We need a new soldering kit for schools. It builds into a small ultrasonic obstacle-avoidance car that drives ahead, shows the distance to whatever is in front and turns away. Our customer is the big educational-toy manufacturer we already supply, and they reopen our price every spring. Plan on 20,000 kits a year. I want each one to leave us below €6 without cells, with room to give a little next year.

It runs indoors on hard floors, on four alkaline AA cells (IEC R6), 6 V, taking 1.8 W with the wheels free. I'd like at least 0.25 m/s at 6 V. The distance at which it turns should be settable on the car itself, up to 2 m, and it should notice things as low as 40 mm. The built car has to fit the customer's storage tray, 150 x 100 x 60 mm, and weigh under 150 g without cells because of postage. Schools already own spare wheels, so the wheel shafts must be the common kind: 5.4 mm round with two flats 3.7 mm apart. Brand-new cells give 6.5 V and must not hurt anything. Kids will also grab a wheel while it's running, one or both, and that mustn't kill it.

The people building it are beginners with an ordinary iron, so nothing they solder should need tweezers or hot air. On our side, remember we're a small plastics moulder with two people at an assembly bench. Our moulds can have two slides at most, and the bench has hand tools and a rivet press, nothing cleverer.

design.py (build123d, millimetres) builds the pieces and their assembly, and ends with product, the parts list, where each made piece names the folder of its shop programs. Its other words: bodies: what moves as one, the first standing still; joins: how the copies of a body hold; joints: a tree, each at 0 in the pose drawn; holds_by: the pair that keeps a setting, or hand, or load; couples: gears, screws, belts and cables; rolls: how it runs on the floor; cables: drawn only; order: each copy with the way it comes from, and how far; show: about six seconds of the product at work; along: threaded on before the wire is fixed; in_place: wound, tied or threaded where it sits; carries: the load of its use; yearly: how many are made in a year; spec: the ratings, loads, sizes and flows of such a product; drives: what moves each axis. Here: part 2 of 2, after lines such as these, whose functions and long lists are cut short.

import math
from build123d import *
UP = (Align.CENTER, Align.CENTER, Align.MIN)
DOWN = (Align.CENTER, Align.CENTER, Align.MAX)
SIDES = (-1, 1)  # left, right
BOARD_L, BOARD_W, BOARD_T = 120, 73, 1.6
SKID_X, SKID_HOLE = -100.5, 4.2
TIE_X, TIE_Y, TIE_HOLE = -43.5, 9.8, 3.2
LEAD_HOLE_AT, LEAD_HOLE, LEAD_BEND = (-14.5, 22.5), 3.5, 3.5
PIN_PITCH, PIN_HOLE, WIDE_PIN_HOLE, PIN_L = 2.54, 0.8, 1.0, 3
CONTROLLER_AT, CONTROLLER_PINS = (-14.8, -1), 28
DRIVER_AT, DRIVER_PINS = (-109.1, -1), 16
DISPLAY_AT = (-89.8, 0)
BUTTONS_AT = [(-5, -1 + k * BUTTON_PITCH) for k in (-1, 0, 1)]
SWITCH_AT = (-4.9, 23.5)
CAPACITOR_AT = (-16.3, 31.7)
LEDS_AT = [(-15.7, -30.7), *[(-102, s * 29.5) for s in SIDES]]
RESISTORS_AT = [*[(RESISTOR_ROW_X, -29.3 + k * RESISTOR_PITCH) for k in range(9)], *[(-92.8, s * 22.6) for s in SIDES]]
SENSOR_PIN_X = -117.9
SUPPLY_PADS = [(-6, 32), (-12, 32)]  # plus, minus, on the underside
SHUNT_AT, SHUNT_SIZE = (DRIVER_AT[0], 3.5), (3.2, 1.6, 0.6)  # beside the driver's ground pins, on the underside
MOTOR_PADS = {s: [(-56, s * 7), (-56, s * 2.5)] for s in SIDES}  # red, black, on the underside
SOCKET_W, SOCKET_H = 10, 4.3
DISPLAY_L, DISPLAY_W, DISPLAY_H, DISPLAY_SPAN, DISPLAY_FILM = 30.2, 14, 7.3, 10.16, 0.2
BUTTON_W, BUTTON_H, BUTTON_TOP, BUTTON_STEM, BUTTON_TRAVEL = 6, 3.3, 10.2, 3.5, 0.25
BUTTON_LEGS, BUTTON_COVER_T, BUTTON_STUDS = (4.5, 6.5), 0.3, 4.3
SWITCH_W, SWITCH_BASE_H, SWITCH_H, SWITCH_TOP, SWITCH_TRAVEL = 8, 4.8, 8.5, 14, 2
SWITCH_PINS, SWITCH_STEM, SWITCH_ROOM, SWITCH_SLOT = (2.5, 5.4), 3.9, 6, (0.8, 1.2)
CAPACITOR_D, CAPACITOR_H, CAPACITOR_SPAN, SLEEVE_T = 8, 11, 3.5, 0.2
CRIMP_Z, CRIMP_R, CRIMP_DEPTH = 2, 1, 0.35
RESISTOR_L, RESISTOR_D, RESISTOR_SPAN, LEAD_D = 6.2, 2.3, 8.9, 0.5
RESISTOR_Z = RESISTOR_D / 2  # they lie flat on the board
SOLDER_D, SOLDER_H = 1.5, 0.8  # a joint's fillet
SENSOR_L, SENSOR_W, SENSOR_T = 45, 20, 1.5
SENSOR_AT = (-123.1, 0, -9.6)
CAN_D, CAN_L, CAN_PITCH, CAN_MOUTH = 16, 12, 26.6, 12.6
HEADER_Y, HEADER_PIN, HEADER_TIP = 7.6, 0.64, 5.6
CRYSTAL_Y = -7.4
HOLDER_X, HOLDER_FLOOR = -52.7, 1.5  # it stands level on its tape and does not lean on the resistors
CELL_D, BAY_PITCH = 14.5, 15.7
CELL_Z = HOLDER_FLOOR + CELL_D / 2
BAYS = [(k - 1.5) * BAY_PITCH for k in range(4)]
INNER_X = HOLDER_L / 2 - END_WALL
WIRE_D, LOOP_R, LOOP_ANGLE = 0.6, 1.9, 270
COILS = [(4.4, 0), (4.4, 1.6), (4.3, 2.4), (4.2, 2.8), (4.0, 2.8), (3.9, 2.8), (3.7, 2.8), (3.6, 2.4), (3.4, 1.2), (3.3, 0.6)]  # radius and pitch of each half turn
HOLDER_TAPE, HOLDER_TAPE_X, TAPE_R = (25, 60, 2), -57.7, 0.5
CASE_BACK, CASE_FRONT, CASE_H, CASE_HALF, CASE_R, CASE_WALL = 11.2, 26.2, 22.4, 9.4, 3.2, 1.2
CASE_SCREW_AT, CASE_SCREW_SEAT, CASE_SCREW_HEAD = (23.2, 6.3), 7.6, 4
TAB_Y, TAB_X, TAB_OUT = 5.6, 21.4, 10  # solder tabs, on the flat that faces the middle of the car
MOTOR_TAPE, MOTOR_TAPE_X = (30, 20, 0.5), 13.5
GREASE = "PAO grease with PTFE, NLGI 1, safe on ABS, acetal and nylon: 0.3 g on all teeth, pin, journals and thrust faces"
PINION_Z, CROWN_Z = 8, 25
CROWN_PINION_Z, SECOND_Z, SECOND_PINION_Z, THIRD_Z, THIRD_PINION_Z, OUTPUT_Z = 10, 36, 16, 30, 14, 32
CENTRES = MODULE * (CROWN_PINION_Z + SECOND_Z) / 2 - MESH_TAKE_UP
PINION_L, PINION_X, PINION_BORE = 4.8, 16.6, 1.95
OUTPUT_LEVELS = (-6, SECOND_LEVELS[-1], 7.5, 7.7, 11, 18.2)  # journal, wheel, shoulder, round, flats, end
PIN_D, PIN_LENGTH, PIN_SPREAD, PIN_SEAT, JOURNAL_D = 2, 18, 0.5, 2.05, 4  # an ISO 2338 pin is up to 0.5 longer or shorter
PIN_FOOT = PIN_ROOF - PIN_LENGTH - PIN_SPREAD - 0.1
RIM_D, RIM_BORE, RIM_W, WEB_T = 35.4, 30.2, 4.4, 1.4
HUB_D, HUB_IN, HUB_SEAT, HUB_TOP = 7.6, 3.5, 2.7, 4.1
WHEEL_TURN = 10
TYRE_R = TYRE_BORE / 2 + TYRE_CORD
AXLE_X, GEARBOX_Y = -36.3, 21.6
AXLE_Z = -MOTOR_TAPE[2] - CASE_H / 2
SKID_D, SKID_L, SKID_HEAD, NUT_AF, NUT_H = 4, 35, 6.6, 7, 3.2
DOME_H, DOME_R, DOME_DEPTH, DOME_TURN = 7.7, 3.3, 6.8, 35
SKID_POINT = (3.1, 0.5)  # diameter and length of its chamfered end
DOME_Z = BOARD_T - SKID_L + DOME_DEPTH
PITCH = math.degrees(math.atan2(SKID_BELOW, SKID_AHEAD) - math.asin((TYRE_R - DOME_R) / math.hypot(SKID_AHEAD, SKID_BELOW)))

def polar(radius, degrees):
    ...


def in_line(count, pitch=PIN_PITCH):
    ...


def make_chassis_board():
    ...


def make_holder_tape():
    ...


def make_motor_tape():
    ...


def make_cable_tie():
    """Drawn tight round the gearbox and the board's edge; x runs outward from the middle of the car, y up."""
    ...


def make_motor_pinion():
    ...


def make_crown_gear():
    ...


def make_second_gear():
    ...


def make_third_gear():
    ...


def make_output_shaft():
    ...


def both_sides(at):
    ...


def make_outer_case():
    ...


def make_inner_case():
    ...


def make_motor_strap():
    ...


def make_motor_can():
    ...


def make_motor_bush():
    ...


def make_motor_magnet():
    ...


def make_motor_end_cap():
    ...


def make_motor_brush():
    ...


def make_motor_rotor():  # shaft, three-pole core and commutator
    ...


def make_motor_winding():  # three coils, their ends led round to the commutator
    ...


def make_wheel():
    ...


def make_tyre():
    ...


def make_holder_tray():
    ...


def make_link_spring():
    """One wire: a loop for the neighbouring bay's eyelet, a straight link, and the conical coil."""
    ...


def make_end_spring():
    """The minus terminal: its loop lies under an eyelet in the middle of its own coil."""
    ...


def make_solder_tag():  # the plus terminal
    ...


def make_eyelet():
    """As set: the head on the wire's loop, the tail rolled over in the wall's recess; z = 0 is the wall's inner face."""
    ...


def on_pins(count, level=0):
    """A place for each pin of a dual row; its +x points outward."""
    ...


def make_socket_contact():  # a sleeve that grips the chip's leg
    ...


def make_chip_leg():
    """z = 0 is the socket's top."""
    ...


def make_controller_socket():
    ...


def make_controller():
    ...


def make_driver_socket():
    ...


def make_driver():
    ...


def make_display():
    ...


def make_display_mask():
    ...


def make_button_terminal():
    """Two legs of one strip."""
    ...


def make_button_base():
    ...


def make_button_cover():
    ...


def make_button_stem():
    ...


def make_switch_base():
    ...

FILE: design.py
def make_switch_top():
    with BuildPart() as top:
        with Locations((0, 0, SWITCH_BASE_H)):
            Box(SWITCH_W, SWITCH_W, SWITCH_H - SWITCH_BASE_H, align=UP)
            fillet(top.edges().group_by(Axis.Z)[-1], 0.3)
            with Locations(*[(s * (SWITCH_W - 0.5) / 2, 0) for s in SIDES]):  # clips
                Box(0.5, 3.4, 2.4, align=DOWN)
            Box(SWITCH_ROOM, SWITCH_ROOM, SWITCH_H - SWITCH_BASE_H - 0.8, align=UP, mode=Mode.SUBTRACT)
            Box(SWITCH_STEM + 0.1, SWITCH_STEM + 0.1, SWITCH_H, align=UP, mode=Mode.SUBTRACT)
    return top.part


def make_switch_plunger():
    with BuildPart() as plunger:
        with Locations((0, 0, SWITCH_BASE_H)):
            Box(SWITCH_ROOM - 0.1, SWITCH_ROOM - 0.1, SWITCH_H - SWITCH_BASE_H - 0.8, align=UP)
            Box(SWITCH_STEM, SWITCH_STEM, SWITCH_TOP - 2.8 - SWITCH_BASE_H, align=UP)
            Box(2, 3, SWITCH_TOP - SWITCH_BASE_H, align=UP)
        chamfer(plunger.edges().group_by(Axis.Z)[-1], 0.3)
        with Locations(*[(s * (SWITCH_STEM - SWITCH_SLOT[0]) / 2, 0, SWITCH_H) for s in SIDES]):
            Box(*SWITCH_SLOT, SWITCH_TOP, align=UP, mode=Mode.SUBTRACT)
    return plunger.part


def capacitor_body(inset):
    """The can with the crimp that holds its bung, so far inside the sleeve's surface."""
    with BuildPart() as body:
        with Locations((0, 0, inset)):
            Cylinder(CAPACITOR_D / 2 - inset, CAPACITOR_H - 2 * inset, align=UP)
        fillet(body.edges().filter_by(GeomType.CIRCLE), 0.5 + SLEEVE_T - inset)
        with Locations((0, 0, CRIMP_Z)):
            Torus(CAPACITOR_D / 2 + CRIMP_R - CRIMP_DEPTH, CRIMP_R + inset, mode=Mode.SUBTRACT)
    return body.part


def make_capacitor():
    with BuildPart() as can:
        add(capacitor_body(SLEEVE_T))
        with Locations((0, 0, CAPACITOR_H - SLEEVE_T)):  # vent
            for turn in (45, -45):
                Box(5, 0.25, 0.15, rotation=(0, 0, turn), align=DOWN, mode=Mode.SUBTRACT)
        with Locations(*[(0, y, SLEEVE_T) for y in in_line(2, CAPACITOR_SPAN)]):
            Cylinder(LEAD_D / 2, PIN_L + SLEEVE_T, align=DOWN)
    return can.part


def make_capacitor_sleeve():
    with BuildPart() as sleeve:
        add(capacitor_body(0))
        add(capacitor_body(SLEEVE_T), mode=Mode.SUBTRACT)
        Hole(2.7)
    return sleeve.part


def make_resistor():
    with BuildPart() as resistor:
        with BuildSketch(Plane.XZ) as section:
            half = [(RESISTOR_L / 2, 0), (RESISTOR_L / 2, RESISTOR_D / 2), (1.7, RESISTOR_D / 2), (1.3, RESISTOR_D / 2 - 0.15)]
            Polygon(*half, *[(-x, r) for x, r in reversed(half)], align=None)
            fillet([v for v in section.vertices().group_by(Axis.Y)[-1] if abs(v.X) > 3], 0.7)
        revolve(axis=Axis.X)
    return resistor.part


def make_resistor_lead():
    with BuildPart() as lead:
        with BuildLine(Plane.XZ) as path:
            x, z = RESISTOR_SPAN / 2, -RESISTOR_Z - PIN_L
            FilletPolyline((x, z), (x, 0), (RESISTOR_L / 2, 0), radius=0.7)
        with BuildSketch(Plane((x, 0, z))):
            Circle(LEAD_D / 2)
        sweep(path=path.line)
        with Locations((x, 0, -RESISTOR_Z)):
            Cone(SOLDER_D / 2, 0.4, SOLDER_H / 2, align=UP)
    return lead.part


def make_led():
    with BuildPart() as led:
        Cylinder(2.9, 1, align=UP)
        Cylinder(2.5, 6.1, align=UP)
        with Locations((0, 0, 6.1)):
            Sphere(2.5, arc_size1=0, align=UP)
        with Locations(*[(x, 0) for x in in_line(2)]):
            Box(LEAD_D, LEAD_D, 4, align=DOWN)
    return led.part


def make_shunt():  # size 1206, hangs from the board's underside
    with BuildPart() as shunt:
        Box(*SHUNT_SIZE, align=DOWN)
    return shunt.part


# ---------------------------------------------------------------- ranging module

CAN_LEADS = [(s * CAN_PITCH / 2 + x, 0) for s in SIDES for x in in_line(2, 10)]
PASSIVES_AT = [(s * 5.2, y) for s in SIDES for y in in_line(5, 2)]


def make_sensor_board():
    with BuildPart() as board:
        with BuildSketch():
            RectangleRounded(SENSOR_L, SENSOR_W, 0.5)
            with GridLocations(SENSOR_L - 3.6, SENSOR_W - 3.4, 2, 2):
                Circle(0.9, mode=Mode.SUBTRACT)
            with Locations(*CAN_LEADS):
                Circle(0.5, mode=Mode.SUBTRACT)
            with Locations(*[(x, HEADER_Y) for x in in_line(4)]):
                Rectangle(HEADER_PIN, HEADER_PIN, mode=Mode.SUBTRACT)
        extrude(amount=-SENSOR_T)
    return board.part


def make_transducer():
    with BuildPart() as can:
        Cylinder(CAN_D / 2, CAN_L, align=UP)
        fillet(can.edges().group_by(Axis.Z)[-1], 0.8)
        with Locations((0, 0, CAN_L)):
            Hole(CAN_MOUTH / 2, 1)
        with Locations((0, 0, CAN_L - 0.4)):
            Cylinder(CAN_D / 2 - 0.5, CAN_L - 3.4, align=DOWN, mode=Mode.SUBTRACT)
        with BuildSketch(Plane.XZ):  # piezo disc and cone
            Polygon((0, 3), (2, 3), (2, 4.5), (4.5, 4.5), (4.5, 5), (0.8, 5), (3.5, 7), (3.2, 7.2), (0, 5.4), align=None)
        revolve(axis=Axis.Z)
        with Locations(*[(x, 0) for x in in_line(2, 10)]):
            Cylinder(0.5, SENSOR_T + 2.5, align=DOWN)
    return can.part


def make_transducer_mesh():
    with BuildPart() as mesh:
        with BuildSketch(Plane.XY.offset(CAN_L - 0.4)):
            Circle(CAN_D / 2 - 0.5)
            with Locations(*[(x, y) for x in in_line(13, 0.9) for y in in_line(13, 0.9) if math.hypot(x, y) < CAN_MOUTH / 2 - 0.4]):
                Rectangle(0.4, 0.4, mode=Mode.SUBTRACT)
        extrude(amount=-0.3)
    return mesh.part


def make_sensor_crystal():
    with BuildPart() as crystal:
        with BuildSketch():
            SlotOverall(10.8, 4.4)
        extrude(amount=0.6)
        with BuildSketch():
            SlotOverall(10, 3.7)
        extrude(amount=3.5)
        fillet(crystal.edges().group_by(Axis.Z)[-1], 0.4)
    return crystal.part


def make_sensor_chip():  # SOIC-14
    with BuildPart() as chip:
        Box(3.9, 8.7, 1.5, align=DOWN)
        with Locations(*[(0, y) for y in in_line(7, 1.27)]):
            Box(6, 0.4, 0.7, align=DOWN)
    return chip.part


def make_sensor_passive():  # size 0805
    with BuildPart() as passive:
        Box(2, 1.25, 0.6, align=DOWN)
    return passive.part


def make_sensor_header():
    with BuildPart() as header:
        with BuildSketch(Plane.XY.offset(-SENSOR_T)):
            Rectangle(4 * PIN_PITCH, 2.5)
            with GridLocations(PIN_PITCH, 0, 4, 1):
                Rectangle(HEADER_PIN, HEADER_PIN, mode=Mode.SUBTRACT)
        extrude(amount=-2.5)
    return header.part


def make_sensor_pin():
    back, top = SENSOR_AT[0] - SENSOR_PIN_X, HEADER_TIP - SENSOR_AT[2] - HEADER_Y
    with BuildPart() as pin:
        with BuildLine(Plane.YZ) as path:
            FilletPolyline((0, 1.8), (0, back), (top, back), radius=0.7)
        with BuildSketch(Plane.XY.offset(1.8)):
            Rectangle(HEADER_PIN, HEADER_PIN)
        sweep(path=path.line)
        Cone(1, 0.5, 1.1, align=UP)  # solder
    return pin.part


# ---------------------------------------------------------------- screws and nuts

def pan_screw(d, length, head, height, point):
    with BuildPart() as screw:
        with BuildSketch(Plane.XZ):
            with BuildLine():
                Polyline((0, height), (0, -length), (point[0] / 2, -length), (d / 2, point[1] - length), (d / 2, 0), (head / 2, 0), (head / 2, height / 2))
                TangentArc((0, height), (head / 2, height / 2), tangent=(1, 0))
            make_face()
        revolve(axis=Axis.Z)
        for plane in (Plane.XZ, Plane.YZ):  # cross recess
            with BuildSketch(plane):
                Polygon((-0.3 * head, height), (-0.1 * head, height / 4), (0.1 * head, height / 4), (0.3 * head, height), align=None)
            extrude(amount=head / 16, both=True, mode=Mode.SUBTRACT)
    return screw.part


def make_wheel_screw():
    return pan_screw(2.5, 8, 4.8, 2.07, (0.5, 2))


def make_case_screw():
    return pan_screw(2, 14, 3.8, 1.66, (0.4, 1.6))


def make_skid_screw():
    return pan_screw(SKID_D, SKID_L, SKID_HEAD, 2.4, SKID_POINT)


def hexagon():
    with BuildPart() as blank:
        with BuildSketch():
            RegularPolygon(NUT_AF / 2, 6, major_radius=False)
        extrude(amount=NUT_H)
        with BuildSketch(Plane.XZ):
            Polygon((0, 0), (NUT_AF / 2, 0), (NUT_AF / 2 + 0.6, 0.45), (NUT_AF / 2 + 0.6, NUT_H - 0.45), (NUT_AF / 2, NUT_H), (0, NUT_H), align=None)
        revolve(axis=Axis.Z, mode=Mode.INTERSECT)
    return blank.part


def make_skid_nut():
    with BuildPart() as nut:
        add(hexagon())
        Hole(SKID_D / 2)
    return nut.part


def make_dome_nut():
    with BuildPart() as nut:
        add(hexagon())
        Cylinder(DOME_R, DOME_H - DOME_R, align=UP)
        with Locations((0, 0, DOME_H - DOME_R)):
            Sphere(DOME_R, arc_size1=0, align=UP)
        with BuildSketch(Plane.XZ):  # it is run up tight on the screw's end
            Polygon((0, 0), (SKID_D / 2, 0), (SKID_D / 2, DOME_DEPTH - SKID_POINT[1]), (SKID_POINT[0] / 2, DOME_DEPTH), (0, DOME_DEPTH), align=None)
        revolve(axis=Axis.Z, mode=Mode.SUBTRACT)
    return nut.part


def make_gear_pin():
    with BuildPart() as pin:
        Cylinder(PIN_D / 2, PIN_LENGTH, align=UP)
        chamfer(pin.edges().filter_by(GeomType.CIRCLE), 0.2)
    return pin.part


# ---------------------------------------------------------------- places

CAR = Pos(0, 0, TYRE_R) * Rot(0, PITCH, 0) * Pos(-AXLE_X, 0, -AXLE_Z)
TOP = CAR * Pos(0, 0, BOARD_T)
HOLDER = TOP * Pos(HOLDER_X, 0, HOLDER_TAPE[2])
SENSOR = CAR * Plane(SENSOR_AT, x_dir=(0, -1, 0), z_dir=(-1, 0, 0)).location
GEARBOX = {s: CAR * Plane((AXLE_X, s * GEARBOX_Y, AXLE_Z), x_dir=(-1, 0, 0), z_dir=(0, s, 0)).location for s in SIDES}
MOTOR = {s: GEARBOX[s] * Plane((CASE_FRONT, 0, 0), x_dir=(0, 1, 0), z_dir=(1, 0, 0)).location for s in SIDES}

# Turns of each gear for one of the one after it, and the angles at which their teeth mesh
TO_THIRD, TO_SECOND, TO_CROWN, TO_ROTOR = -OUTPUT_Z / THIRD_PINION_Z, -THIRD_Z / SECOND_PINION_Z, -SECOND_Z / CROWN_PINION_Z, CROWN_Z / PINION_Z
OUTPUT_TURN = {s: s * WHEEL_TURN for s in SIDES}
THIRD_TURN = {s: 180 + 180 / THIRD_PINION_Z + OUTPUT_TURN[s] * TO_THIRD for s in SIDES}
SECOND_TURN = {s: 180 / SECOND_PINION_Z + (THIRD_TURN[s] - 180) * TO_SECOND for s in SIDES}
CROWN_TURN = {s: 180 + 180 / CROWN_PINION_Z + SECOND_TURN[s] * TO_CROWN for s in SIDES}
ROTOR_TURN = {s: 180 / PINION_Z + CROWN_TURN[s] * TO_ROTOR for s in SIDES}
OUTPUT = {s: GEARBOX[s] * Rot(0, 0, OUTPUT_TURN[s]) for s in SIDES}
WHEEL = {s: OUTPUT[s] * Pos(0, 0, OUTPUT_LEVELS[-1] - HUB_SEAT) for s in SIDES}
ROTOR = {s: MOTOR[s] * Rot(0, 0, ROTOR_TURN[s]) for s in SIDES}


def contact(end, bay):
    """On the inner face of the front (-1) or rear (1) wall of the holder; bays count from the left."""
    return HOLDER * Plane((end * INNER_X, BAYS[bay], CELL_Z), x_dir=(0, -1, 0), z_dir=(-end, 0, 0)).location


# The cells lie in series: minus at the front of bay 0, plus at the front of bay 3
LINK_SPRINGS = [(1, 1), (-1, 2), (1, 3)]
TERMINALS = [(-1, 0), (-1, 3)]
EYELETS = [*[(end, bay - 1) for end, bay in LINK_SPRINGS], *TERMINALS]


def spot(place, x=0, y=0, z=0):
    return list((place * Pos(x, y, z)).position)


def way(place, x=0, y=0, z=0):
    return list((place * Pos(x, y, z)).position - place.position)


if __name__ == "__main__":
    chassis_board, holder_tape, motor_tape, cable_tie = make_chassis_board(), make_holder_tape(), make_motor_tape(), make_cable_tie()
    outer_case, inner_case, motor_strap, gear_pin, case_screw = make_outer_case(), make_inner_case(), make_motor_strap(), make_gear_pin(), make_case_screw()
    motor_pinion, crown_gear, second_gear, third_gear, output_shaft = make_motor_pinion(), make_crown_gear(), make_second_gear(), make_third_gear(), make_output_shaft()
    motor_can, motor_bush, motor_magnet, motor_end_cap = make_motor_can(), make_motor_bush(), make_motor_magnet(), make_motor_end_cap()
    motor_brush, motor_rotor, motor_winding = make_motor_brush(), make_motor_rotor(), make_motor_winding()
    wheel, tyre, wheel_screw = make_wheel(), make_tyre(), make_wheel_screw()
    link_spring, eyelet, resistor, resistor_lead, led = make_link_spring(), make_eyelet(), make_resistor(), make_resistor_lead(), make_led()
    button_base, button_cover, button_stem, button_terminal = make_button_base(), make_button_cover(), make_button_stem(), make_button_terminal()
    chip_leg, socket_contact, sensor_passive = make_chip_leg(), make_socket_contact(), make_sensor_passive()
    transducer, transducer_mesh, sensor_chip, sensor_pin = make_transducer(), make_transducer_mesh(), make_sensor_chip(), make_sensor_pin()
    assembly = Compound(children=[
        CAR * chassis_board,  # Chassis board-1
        CAR * Pos(*SHUNT_AT) * make_shunt(),  # Shunt-1
        *[TOP * Pos(*at, RESISTOR_Z) * resistor for at in RESISTORS_AT],  # Resistor
        *[TOP * Pos(*at, RESISTOR_Z) * Rot(0, 0, turn) * resistor_lead for at in RESISTORS_AT for turn in (0, 180)],  # Resistor lead
        TOP * Pos(*CONTROLLER_AT) * make_controller_socket(),  # Controller socket-1
        TOP * Pos(*CONTROLLER_AT, SOCKET_H) * make_controller(),  # Controller-1
        *[TOP * Pos(*CONTROLLER_AT) * place * chip_leg for place in on_pins(CONTROLLER_PINS, SOCKET_H)],  # Controller leg
        *[TOP * Pos(*CONTROLLER_AT) * place * socket_contact for place in on_pins(CONTROLLER_PINS)],  # Controller contact
        TOP * Pos(*DRIVER_AT) * make_driver_socket(),  # Driver socket-1
        TOP * Pos(*DRIVER_AT, SOCKET_H) * make_driver(),  # Driver-1
        *[TOP * Pos(*DRIVER_AT) * place * chip_leg for place in on_pins(DRIVER_PINS, SOCKET_H)],  # Driver leg
        *[TOP * Pos(*DRIVER_AT) * place * socket_contact for place in on_pins(DRIVER_PINS)],  # Driver contact
        *[TOP * Pos(*at) * led for at in LEDS_AT],  # LED
        TOP * Pos(*DISPLAY_AT) * make_display(),  # Display-1
        TOP * Pos(*DISPLAY_AT, DISPLAY_H - DISPLAY_FILM) * make_display_mask(),  # Display mask-1
        *[TOP * Pos(*at) * button_base for at in BUTTONS_AT],  # Button base
        *[TOP * Pos(*at) * button_cover for at in BUTTONS_AT],  # Button cover
        *[TOP * Pos(*at) * button_stem for at in BUTTONS_AT],  # Button stem
        *[TOP * Pos(*at) * Pos(s * BUTTON_LEGS[0] / 2, 0) * button_terminal for at in BUTTONS_AT for s in SIDES],  # Button terminal
        TOP * Pos(*SWITCH_AT) * make_switch_base(),  # Switch base-1
        TOP * Pos(*SWITCH_AT) * make_switch_top(),  # Switch top-1
        TOP * Pos(*SWITCH_AT) * make_switch_plunger(),  # Switch plunger-1
        TOP * Pos(*CAPACITOR_AT) * make_capacitor(),  # Capacitor-1
        TOP * Pos(*CAPACITOR_AT) * make_capacitor_sleeve(),  # Capacitor sleeve-1
        SENSOR * make_sensor_board(),  # Sensor board-1
        *[SENSOR * Pos(s * CAN_PITCH / 2, 0) * transducer for s in SIDES],  # Transducer
        *[SENSOR * Pos(s * CAN_PITCH / 2, 0) * Rot(0, 0, 45) * transducer_mesh for s in SIDES],  # Transducer mesh
        SENSOR * Pos(0, CRYSTAL_Y) * make_sensor_crystal(),  # Sensor crystal-1
        *[SENSOR * Pos(x, -1, -SENSOR_T) * sensor_chip for x in in_line(3, CAN_PITCH / 2)],  # Sensor chip
        *[SENSOR * Pos(*at, -SENSOR_T) * sensor_passive for at in PASSIVES_AT],  # Sensor passive
        SENSOR * Pos(0, HEADER_Y) * make_sensor_header(),  # Sensor header-1
        *[SENSOR * Pos(x, HEADER_Y) * sensor_pin for x in in_line(4)],  # Sensor pin
        *[GEARBOX[s] * Rot(180, 0, 0) * inner_case for s in SIDES],  # Inner case
        *[GEARBOX[s] * outer_case for s in SIDES],  # Outer case
        *[GEARBOX[s] * Pos(*at, CASE_SCREW_SEAT) * case_screw for s in SIDES for at in both_sides(CASE_SCREW_AT)],  # Case screw
        *[GEARBOX[s] * Pos(CENTRES, 0, PIN_FOOT) * gear_pin for s in SIDES],  # Gear pin
        *[GEARBOX[s] * Pos(CENTRES, 0) * Rot(0, 0, CROWN_TURN[s]) * crown_gear for s in SIDES],  # Crown gear
        *[GEARBOX[s] * Rot(0, 0, SECOND_TURN[s]) * second_gear for s in SIDES],  # Second gear
        *[GEARBOX[s] * Pos(CENTRES, 0) * Rot(0, 0, THIRD_TURN[s]) * third_gear for s in SIDES],  # Third gear
        *[OUTPUT[s] * output_shaft for s in SIDES],  # Output shaft
        *[MOTOR[s] * motor_can for s in SIDES],  # Motor can
        *[MOTOR[s] * motor_bush for s in SIDES],  # Motor bush
        *[MOTOR[s] * Rot(0, 0, turn) * motor_magnet for s in SIDES for turn in (0, 180)],  # Motor magnet
        *[MOTOR[s] * motor_end_cap for s in SIDES],  # Motor end cap
        *[MOTOR[s] * Pos(0, 0, TAB_X) * Rot(0, turn, 0) * Pos(0, 0, -TAB_X) * motor_brush for s in SIDES for turn in (0, 180)],  # Motor brush
        *[ROTOR[s] * motor_rotor for s in SIDES],  # Motor rotor
        *[ROTOR[s] * motor_winding for s in SIDES],  # Motor winding
        *[ROTOR[s] * Pos(0, 0, PINION_X - CASE_FRONT) * motor_pinion for s in SIDES],  # Motor pinion
        *[GEARBOX[s] * motor_strap for s in SIDES],  # Motor strap
        *[CAR * Pos(AXLE_X - MOTOR_TAPE_X, s * GEARBOX_Y, -MOTOR_TAPE[2]) * motor_tape for s in SIDES],  # Motor tape
        *[CAR * Plane((TIE_X, 0, 0), x_dir=(0, s, 0), z_dir=(s, 0, 0)).location * cable_tie for s in SIDES],  # Cable tie
        TOP * Pos(HOLDER_TAPE_X, 0) * holder_tape,  # Holder tape-1
        HOLDER * make_holder_tray(),  # Holder tray-1
        *[contact(*at) * Pos(0, 0, WIRE_D / 2) * link_spring for at in LINK_SPRINGS],  # Link spring
        contact(*TERMINALS[0]) * Pos(0, 0, WIRE_D / 2) * Rot(0, 0, 180) * make_end_spring(),  # End spring-1
        contact(*TERMINALS[1]) * Rot(0, 0, 45) * make_solder_tag(),  # Solder tag-1
        *[contact(*at) * eyelet for at in EYELETS],  # Eyelet
        TOP * Pos(SKID_X, 0) * make_skid_screw(),  # Skid screw-1
        CAR * Pos(SKID_X, 0, -NUT_H) * make_skid_nut(),  # Skid nut-1
        CAR * Pos(SKID_X, 0, DOME_Z) * Rot(180, 0, -DOME_TURN) * make_dome_nut(),  # Dome nut-1
        *[WHEEL[s] * wheel for s in SIDES],  # Wheel
        *[WHEEL[s] * Pos(0, 0, RIM_W / 2) * tyre for s in SIDES],  # Tyre
        *[WHEEL[s] * Pos(0, 0, HUB_TOP) * wheel_screw for s in SIDES],  # Wheel screw
    ])


# ---------------------------------------------------------------- the product

UPWARD, DOWNWARD = way(CAR, z=1), way(CAR, z=-1)
DRIVES = [(-1, 1, "left"), (1, 2, "right")]  # side, number of its copies, name
MOTOR_NAME = "brushed DC motor, size 130, knurled shaft, 3 to 6 V, 9600 rpm, 0.15 A free, 1.2 A stalled"
SENSOR_NAME = "ultrasonic ranging sensor module HC-SR04, 5 V 15 mA"
BUTTON_NAME = "tactile push button switch 6 x 6 x 10, 12 V 50 mA"
SWITCH_NAME = "latching push switch 8 x 8, two poles, 30 V 1 A"

DISPLAY_NAME = "LED display 3641AS, four red digits, 0.36 inch"
CONTROLLER_NAME = "microcontroller chip STC15W408AS, SKDIP-28"
DRIVER_NAME = "motor driver chip L293D, DIP-16, 0.6 A a channel"
SOCKET_NAME = "chip socket DIP-{}, 300 mil"
CHIPS = [("Controller", CONTROLLER_PINS), ("Driver", DRIVER_PINS)]
CAPACITOR_NAME = "electrolytic capacitor 470 uF 16 V, 8 x 11"
RESISTOR_NAME = "metal film resistor 1k, 0.25 W"
YELLOW, BLACK, WHITE, TIN = "#f7d000 plastic", "#161616 plastic", "#f1efe8 plastic", "zinc steel"


def bought(name, finish, material, grams, **more):
    return {"bought": name, "finish": finish, "material": material, "grams": grams, **more}


def made(folder, material, finish, **more):
    return {"folder": folder, "material": material, "finish": finish, **more}


def copies(piece, first, count=1):
    return [f"{piece}-{k}" for k in range(first, first + count)]


def put(names, direction=UPWARD, travel=25):
    return {"put": names, "from": direction, "travel": travel}


def motor_parts(n):
    return [f"Motor can-{n}", f"Motor bush-{n}", f"Motor end cap-{n}", *copies("Motor magnet", 2 * n - 1, 2), *copies("Motor brush", 2 * n - 1, 2), f"Motor rotor-{n}", f"Motor winding-{n}"]


def gearmotor_steps(s, n):
    out = way(GEARBOX[s], z=1)
    return [
        {"put": [f"Inner case-{n}"]},
        put([f"Gear pin-{n}"], out),
        put([f"Crown gear-{n}"], out),
        {"group": f"motor {n}", "steps": [{"put": motor_parts(n)}, put([f"Motor pinion-{n}"], way(GEARBOX[s], x=-1), 10)]},
        put([f"@motor {n}"], out),
        put([f"Second gear-{n}"], out),
        put([f"Third gear-{n}"], out),
        {**put([f"Output shaft-{n}"], out), "grease": GREASE},
        put([f"Outer case-{n}"], out),
        put(copies("Case screw", 2 * n - 1, 2), out),
        put([f"Motor strap-{n}"], way(GEARBOX[s], x=1), 30),
    ]


def lead(colour, points):
    """An insulated wire, AWG 26, through (place, point, heading)."""
    return {"d": 1.1, "finish": f"{colour} plastic", "through": [["frame", spot(place, *at), way(place, *Vector(heading).normalized())] for place, at, heading in points]}


def motor_lead(s, colour, pad, level):  # from the upper (1) or lower (-1) tab to its pad
    x, y, z = AXLE_X - CASE_FRONT - TAB_X, s * (GEARBOX_Y - TAB_OUT), AXLE_Z + level * TAB_Y
    bend = abs(y - pad[1])
    return lead(colour, [(CAR, (x, y, z), (0, -s, 0)), (CAR, (x + bend, pad[1], z), (1, 0, 0)), (CAR, (pad[0] + z, pad[1], z), (1, 0, 0)), (CAR, (*pad, 0), (0, 0, 1))])


def holder_lead(s, colour, pad):
    """From its terminal through the floor's window, along a groove under the tray, and down the board's hole to its pad."""
    reach = polar(COILS[0][0] + 0.3, 45)[0]
    hole = Vector(LEAD_HOLE_AT) + Vector(0.5, -0.6) * s
    onward, down = (Vector(pad) - hole).normalized(), Vector(0, 0, -LEAD_BEND)
    points = [(HOLDER, (0.8 - INNER_X, s * (BAYS[-1] - reach), CELL_Z - reach), (0, -s, -1)), (HOLDER, (5.5 - INNER_X, s * (BAY_PITCH + 1.1), 1.5), (1, -0.3 * s, -0.1)),
              (HOLDER, (-14, s * BAY_PITCH, 1.5), (1, 0, 0)), (HOLDER, (6, s * BAY_PITCH, 0.8), (1, 0, 0))]
    if s < 0:  # the minus lead crosses over between the ties and the resistors
        points += [(TOP, (-39.5, -BAY_PITCH, 1.3), (1, 0, -0.1)), (TOP, (-35, -BAY_PITCH + 4.5, 1), (0, 1, 0)), (TOP, (-35, hole.Y - 6, 1), (0, 1, 0)), (TOP, (-29, hole.Y, 1.4), (1, 0, 0))]
    else:
        points += [(TOP, (-35, BAY_PITCH, 2.5), (1, 0, -0.1)), (TOP, (-29, BAY_PITCH + 0.5, 1.7), (1, 0.3, 0))]
    points += [(TOP, (hole.X - 3.8, hole.Y, 2), (1, 0, 0)), (CAR, tuple(hole), (0, 0, -1)),
               (CAR, tuple(hole + onward * LEAD_BEND + down), tuple(onward)), (CAR, tuple(Vector(pad) - onward * LEAD_BEND + down), tuple(onward)), (CAR, (*pad, 0), (0, 0, 1))]
    return lead(colour, points)


product = {
    "name": "Ultrasonic obstacle-avoiding car",
    "yearly": 20000,
    "pieces": {
        "Chassis board": made("chassis_board", "FR4", BLACK),
        "Wheel": made("wheel", "ABS", YELLOW),
        "Outer case": made("outer_case", "ABS", YELLOW),
        "Inner case": made("inner_case", "ABS", YELLOW),
        "Motor strap": made("motor_strap", "TPU", "clear"),
        "Motor pinion": made("motor_pinion", "PA6", WHITE),
        "Crown gear": made("crown_gear", "acetal (POM)", WHITE),
        "Second gear": made("second_gear", "acetal (POM)", WHITE),
        "Third gear": made("third_gear", "acetal (POM)", WHITE),
        "Output shaft": made("output_shaft", "acetal (POM)", WHITE),
        "Holder tray": made("holder_tray", "ABS", BLACK),
        "Link spring": made("link_spring", "spring steel", "nickel"),
        "End spring": made("end_spring", "spring steel", "nickel"),
        "Holder tape": made("holder_tape", "foam", "white foam"),
        "Motor tape": made("motor_tape", "foam", "white foam"),
        "Eyelet": bought("brass eyelet rivet 3 x 3, head 6", "brass", "brass C260", 0.2, set=True),
        "Solder tag": bought("solder tag 3.2, brass", "brass", "brass C260", 0.1),
        "Tyre": bought("O-ring, NBR 70, free bore 31, fitted 33 x 3", "black rubber", "rubber NBR", 0.9),  # 6% of stretch: it slips at 0.24 N m
        "Gear pin": {"bought": f"ISO2338 {PIN_D}x{PIN_LENGTH}"},
        "Case screw": {"bought": "TAPPING 2x14"},
        "Wheel screw": {"bought": "TAPPING 2.5x8"},  # locked by the thread that it forms; the flats take the torque, the hub backs the shaft's wall
        "Skid screw": bought("cross-recessed screw M4 x 35, small pan head", TIN, "steel", 3.6, threads=[{"male": True, "d": SKID_D, "pitch": 0.7, "from": [0, 0, 0], "to": [0, 0, -SKID_L]}]),
        "Skid nut": {"bought": "ISO4032 M4"},
        "Dome nut": bought("cap nut M4 with pressed dome", "nickel", "steel", 1.4, threads=[{"male": False, "d": SKID_D, "pitch": 0.7, "from": [0, 0, 0], "to": [0, 0, DOME_DEPTH]}]),
        "Cable tie": bought("nylon cable tie 3 x 200, trimmed", WHITE, "PA6", 0.35, flexible=True),
        "Motor can": bought(MOTOR_NAME, TIN, "steel", 5.2),
        "Motor bush": bought(MOTOR_NAME, "bronze", "sintered bronze", 0.2),
        "Motor magnet": bought(MOTOR_NAME, "dark grey plastic", "ferrite", 2),
        "Motor end cap": bought(MOTOR_NAME, BLACK, "PA6", 1),
        "Motor brush": bought(MOTOR_NAME, "copper", "phosphor bronze", 0.03),
        "Motor rotor": bought(MOTOR_NAME, "steel", "steel", 4.6),
        "Motor winding": bought(MOTOR_NAME, "copper", "copper", 2.1),
        "Sensor board": bought(SENSOR_NAME, "#2a6f9e plastic", "FR4", 2.6),
        "Transducer": bought(SENSOR_NAME, "aluminium", "aluminium", 2.1),
        "Transducer mesh": bought(SENSOR_NAME, "#262626 plastic", "steel", 0.1),
        "Sensor crystal": bought(SENSOR_NAME, "nickel", "steel", 0.5),
        "Sensor chip": bought(SENSOR_NAME, BLACK, "epoxy", 0.15),
        "Sensor passive": bought(SENSOR_NAME, "#8a7550 plastic", "ceramic", 0.006),
        "Sensor header": bought(SENSOR_NAME, BLACK, "PBT-GF30", 0.1),
        "Sensor pin": bought(SENSOR_NAME, TIN, "brass C260", 0.06),
        "Controller": bought(CONTROLLER_NAME, "#232323 plastic", "epoxy", 1.7),
        "Controller leg": bought(CONTROLLER_NAME, TIN, "copper", 0.014),
        "Controller socket": bought(SOCKET_NAME.format(CONTROLLER_PINS), BLACK, "PBT-GF30", 1.2),
        "Controller contact": bought(SOCKET_NAME.format(CONTROLLER_PINS), TIN, "phosphor bronze", 0.02),
        "Driver": bought(DRIVER_NAME, "#232323 plastic", "epoxy", 0.9),
        "Driver leg": bought(DRIVER_NAME, TIN, "copper", 0.014),
        "Driver socket": bought(SOCKET_NAME.format(DRIVER_PINS), BLACK, "PBT-GF30", 0.7),
        "Driver contact": bought(SOCKET_NAME.format(DRIVER_PINS), TIN, "phosphor bronze", 0.02),
        "Display": bought(DISPLAY_NAME, "#dedcd4 plastic", "epoxy", 3.6),
        "Display mask": bought(DISPLAY_NAME, "#1d1d1d plastic", "PET", 0.1),
        "LED": {"bought": "LED 5", "finish": "#e01414 plastic"},
        "Resistor": bought(RESISTOR_NAME, "#3fa3d6 paint", "ceramic", 0.08),
        "Resistor lead": bought(RESISTOR_NAME, TIN, "copper", 0.008),
        "Capacitor": bought(CAPACITOR_NAME, "aluminium", "aluminium", 0.9),
        "Capacitor sleeve": bought(CAPACITOR_NAME, BLACK, "PET", 0.1),
        "Shunt": bought("chip resistor 0.1 ohm, 1206, 0.25 W", BLACK, "ceramic", 0.01),
        "Button base": bought(BUTTON_NAME, BLACK, "PA6", 0.15),
        "Button cover": bought(BUTTON_NAME, TIN, "steel", 0.05),
        "Button terminal": bought(BUTTON_NAME, TIN, "brass C260", 0.03),
        "Button stem": bought(BUTTON_NAME, BLACK, "PA6", 0.08),
        "Switch base": bought(SWITCH_NAME, BLACK, "PA6", 0.4),
        "Switch top": bought(SWITCH_NAME, WHITE, "acetal (POM)", 0.2),
        "Switch plunger": bought(SWITCH_NAME, "#1590e8 plastic", "acetal (POM)", 0.2),
    },
    "bodies": {
        "frame": ["Chassis board-1"],
        **{f"{name} wheel": [f"Output shaft-{n}", f"Wheel-{n}", f"Tyre-{n}", f"Wheel screw-{n}"] for s, n, name in DRIVES},
        **{f"{name} {gear} gear": [f"{gear.title()} gear-{n}"] for s, n, name in DRIVES for gear in ("third", "second", "crown")},
        **{f"{name} rotor": [f"Motor rotor-{n}", f"Motor pinion-{n}", f"Motor winding-{n}"] for s, n, name in DRIVES},
        "power switch": ["Switch plunger-1"],
        **{f"button {k}": [f"Button stem-{k}"] for k in (1, 2, 3)},
    },
    "joins": [
        *[[name, "Chassis board-1", "solder"] for name in [*copies("Resistor lead", 1, 2 * len(RESISTORS_AT)), *copies("LED", 1, 3), *copies("Button terminal", 1, 6), *copies("Sensor pin", 1, 4), "Display-1", "Switch base-1", "Capacitor-1", "Shunt-1"]],
        *[[name, "Chassis board-1", "solder"] for chip, count in CHIPS for name in copies(f"{chip} contact", 1, count)],
        *[[f"{chip} leg-{k}", f"{chip} contact-{k}", "press"] for chip, count in CHIPS for k in range(1, count + 1)],  # spring contacts: the chips pull out
        ["Display mask-1", "Display-1", "glue"],  # the display's self-adhesive face film
        ["Holder tape-1", "Chassis board-1", "glue"],  # all three tapes are self-adhesive
        ["Holder tray-1", "Holder tape-1", "glue"],
        *[[name, "Holder tray-1", "stake"] for name in copies("Eyelet", 1, 5)],
        *[join for s, n, name in DRIVES for join in (
            [f"Motor pinion-{n}", f"Motor rotor-{n}", "press"],  # onto the knurl
            [f"Motor strap-{n}", f"Outer case-{n}", "snap"],  # each ear is stretched 1.8 and hung under its hook
            [f"Motor strap-{n}", f"Inner case-{n}", "snap"],
            [f"Motor tape-{n}", "Chassis board-1", "glue"],
            [f"Outer case-{n}", f"Motor tape-{n}", "glue"],
            [f"Inner case-{n}", f"Motor tape-{n}", "glue"],
            [f"Cable tie-{n}", "Chassis board-1", "tie"],
            [f"Cable tie-{n}", f"Outer case-{n}", "tie"],
            [f"Tyre-{n}", f"Wheel-{n}", "snap"],  # stretched over the rim, and held by its own tension
        )],
    ],
    "joints": [
        *[{"name": f"{name} {body}", "type": "hinge", "on": "frame", "moves": f"{name} {body}", "at": spot(GEARBOX[s], x), "axis": [0, -1, 0]}
          for s, n, name in DRIVES for body, x in (("wheel", 0), ("third gear", CENTRES), ("second gear", 0), ("crown gear", CENTRES))],
        *[{"name": f"{name} rotor", "type": "hinge", "on": "frame", "moves": f"{name} rotor", "at": spot(MOTOR[s]), "axis": way(MOTOR[s], z=1)} for s, n, name in DRIVES],
        {"name": "power switch", "type": "slide", "on": "frame", "moves": "power switch", "at": spot(TOP, *SWITCH_AT, SWITCH_H), "axis": DOWNWARD, "range": [0, SWITCH_TRAVEL], "holds_by": ["Switch plunger-1", "Switch top-1"]},
        *[{"name": f"button {k}", "type": "slide", "on": "frame", "moves": f"button {k}", "at": spot(TOP, *at, BUTTON_H), "axis": DOWNWARD, "range": [0, BUTTON_TRAVEL], "holds_by": [f"Button stem-{k}", f"Button base-{k}"]} for k, at in enumerate(BUTTONS_AT, 1)],
    ],
    "couples": [couple for s, n, name in DRIVES for couple in (
        {"follows": f"{name} third gear", "drive": f"{name} wheel", "ratio": TO_THIRD, "between": [f"Third gear-{n}", f"Output shaft-{n}"]},
        {"follows": f"{name} second gear", "drive": f"{name} third gear", "ratio": TO_SECOND, "between": [f"Second gear-{n}", f"Third gear-{n}"]},
        {"follows": f"{name} crown gear", "drive": f"{name} second gear", "ratio": TO_CROWN, "between": [f"Crown gear-{n}", f"Second gear-{n}"]},
        {"follows": f"{name} rotor", "drive": f"{name} crown gear", "ratio": -s * TO_ROTOR, "between": [f"Motor pinion-{n}", f"Crown gear-{n}"]},
    )],
    # 2.5 mN m stalled x 48.2 x 0.67 (greased) = 0.08 N m; 9600 rpm / 48.2 = 200 rpm. The skid's drag asks 0.002 N m of each, and a tyre slips on the floor at 0.013.
    # These are the gearmotor's own figures at 6 V; behind the driver's drop it makes 150 rpm (0.3 m/s) and stalls at 0.035 N m
    "drives": [{"joint": f"{name} wheel", "by": [f"Motor can-{n}", f"Motor rotor-{n}"], "rated": 0.025, "peak": 0.08, "speed": 1200, "brake": False} for s, n, name in DRIVES],
    "carries": [{"on": ["Holder tray-1"], "newtons": 1}],  # four alkaline cells
    "rolls": {"along": [-1, 0, 0], "wheels": [[f"{name} wheel", f"Tyre-{n}"] for s, n, name in DRIVES]},
    # Supply: four AA cells, put in by the user, 6 V (6.5 new) behind 0.8 ohm; 0.3 A with the wheels free, 0.7 A against a wall, 1.1 A for the moment of starting.
    #   Holder's red lead > pad BT1.1 > latching switch SW4 (the stop: it cuts drives and logic) > VSW, with 470 uF; black lead > BT1.2, ground.
    #   VDD, 5.0 V and 50 mA from VSW through the low-drop regulator U4 (0.12 V of drop; it limits its own current): controller, display and ranging module.
    #   VDD keeps the module's 4.5 V down to 1.22 V a cell while driving, and to 1.34 V through a start; the program stops a motor before it reverses it.
    #   VCC, from VSW through the resettable fuse F1 (holds 0.5 A, trips at 1.0 A, 0.35 ohm): driver, with 47 uF, and power LED. One stalled motor takes 0.55 A, and two trip the fuse.
    #   The driver's ground pins reach ground through the shunt R12, 0.1 ohm. The controller reads its voltage on an analogue input and switches both motors off when a wheel is held.
    #   That is the last of its 26 inputs and outputs: display 12, driver 4 (its enables are tied high), buttons 3, ranging module 2, LEDs 2, serial 2, shunt 1.
    # Left motor: L293D outputs 1 and 2 (0.6 A, with its own thermal shutdown) > pads M1 > red and black wire > its tabs. Right motor: outputs 3 and 4 > pads M2, likewise.
    # Ranging module: VDD, trigger, echo and ground by its four soldered pins. Display, buttons and LEDs: tracks to the controller. No brakes or encoders.
    "cables": [
        holder_lead(1, "red", SUPPLY_PADS[0]),
        holder_lead(-1, "black", SUPPLY_PADS[1]),
        *[motor_lead(s, colour, pad, level) for s in SIDES for colour, pad, level in zip(("red", "black"), MOTOR_PADS[s], (1, -1))],
    ],
    "order": [
        {"put": ["Chassis board-1"]},
        put(["Shunt-1"], DOWNWARD),  # by the board's supplier, with the other surface-mounted parts
        *[put([f"Resistor-{k}", *copies("Resistor lead", 2 * k - 1, 2)]) for k in range(1, len(RESISTORS_AT) + 1)],
        *[put([f"{chip} socket-1", *copies(f"{chip} contact", 1, count)]) for chip, count in CHIPS],
        put(copies("LED", 1, 3)),
        *[put([f"Button base-{k}", f"Button cover-{k}", f"Button stem-{k}", *copies("Button terminal", 2 * k - 1, 2)]) for k in (1, 2, 3)],
        put(["Display-1", "Display mask-1"]),
        put(["Switch base-1", "Switch top-1", "Switch plunger-1"]),
        put(["Capacitor-1", "Capacitor sleeve-1"]),
        *[put([f"{chip}-1", *copies(f"{chip} leg", 1, count)]) for chip, count in CHIPS],
        put(["Sensor board-1", "Sensor crystal-1", "Sensor header-1", *copies("Transducer", 1, 2), *copies("Transducer mesh", 1, 2), *copies("Sensor chip", 1, 3), *copies("Sensor passive", 1, len(PASSIVES_AT)), *copies("Sensor pin", 1, 4)], DOWNWARD),
        put(copies("Motor tape", 1, 2), DOWNWARD),
        *[step for s, n, name in DRIVES for step in ({"group": f"{name} gearmotor", "steps": gearmotor_steps(s, n)}, put([f"@{name} gearmotor"], DOWNWARD, 30))],
        {"put": copies("Cable tie", 1, 2), "in_place": "tied"},
        put(["Holder tape-1"]),
        {"group": "holder", "steps": [
            {"put": ["Holder tray-1"]},
            *[{"put": [name], "path": [way(contact(*at), z=0.3), way(HOLDER, z=20)]} for name, at in zip([*copies("Link spring", 1, 3), "End spring-1", "Solder tag-1"], [*LINK_SPRINGS, *TERMINALS])],
            *[put([name], way(contact(*at), z=1), 15) for name, at in zip(copies("Eyelet", 1, 5), EYELETS)],
        ]},
        put(["@holder"]),
        put(["Skid screw-1"], UPWARD, 45),
        put(["Skid nut-1"], DOWNWARD, 40),
        put(["Dome nut-1"], DOWNWARD, 12),
        *[step for s, n, name in DRIVES for step in (
            {"group": f"{name} wheel", "steps": [{"put": [f"Wheel-{n}"]}, put([f"Tyre-{n}"], [0, s, 0], 12)]},
            put([f"@{name} wheel"], [0, s, 0], 15),
            put([f"Wheel screw-{n}"], [0, s, 0], 15),
        )],
    ],
    "show": [
        {"move": {"power switch": SWITCH_TRAVEL}, "seconds": 0.5},
        {"light": True, "seconds": 0.4},
        {"move": {"button 1": BUTTON_TRAVEL}, "seconds": 0.2},
        {"move": {"button 1": 0}, "seconds": 0.2},
        {"move": {"roll": 250}, "seconds": 2},
        {"move": {"roll": 130}, "seconds": 1.3},
        {"move": {"roll": 280}, "seconds": 1.4},
    ],
    "spec": {"size": [135, 85, 50], "grams": 132, "volts": 6, "watts": 1.8},
}
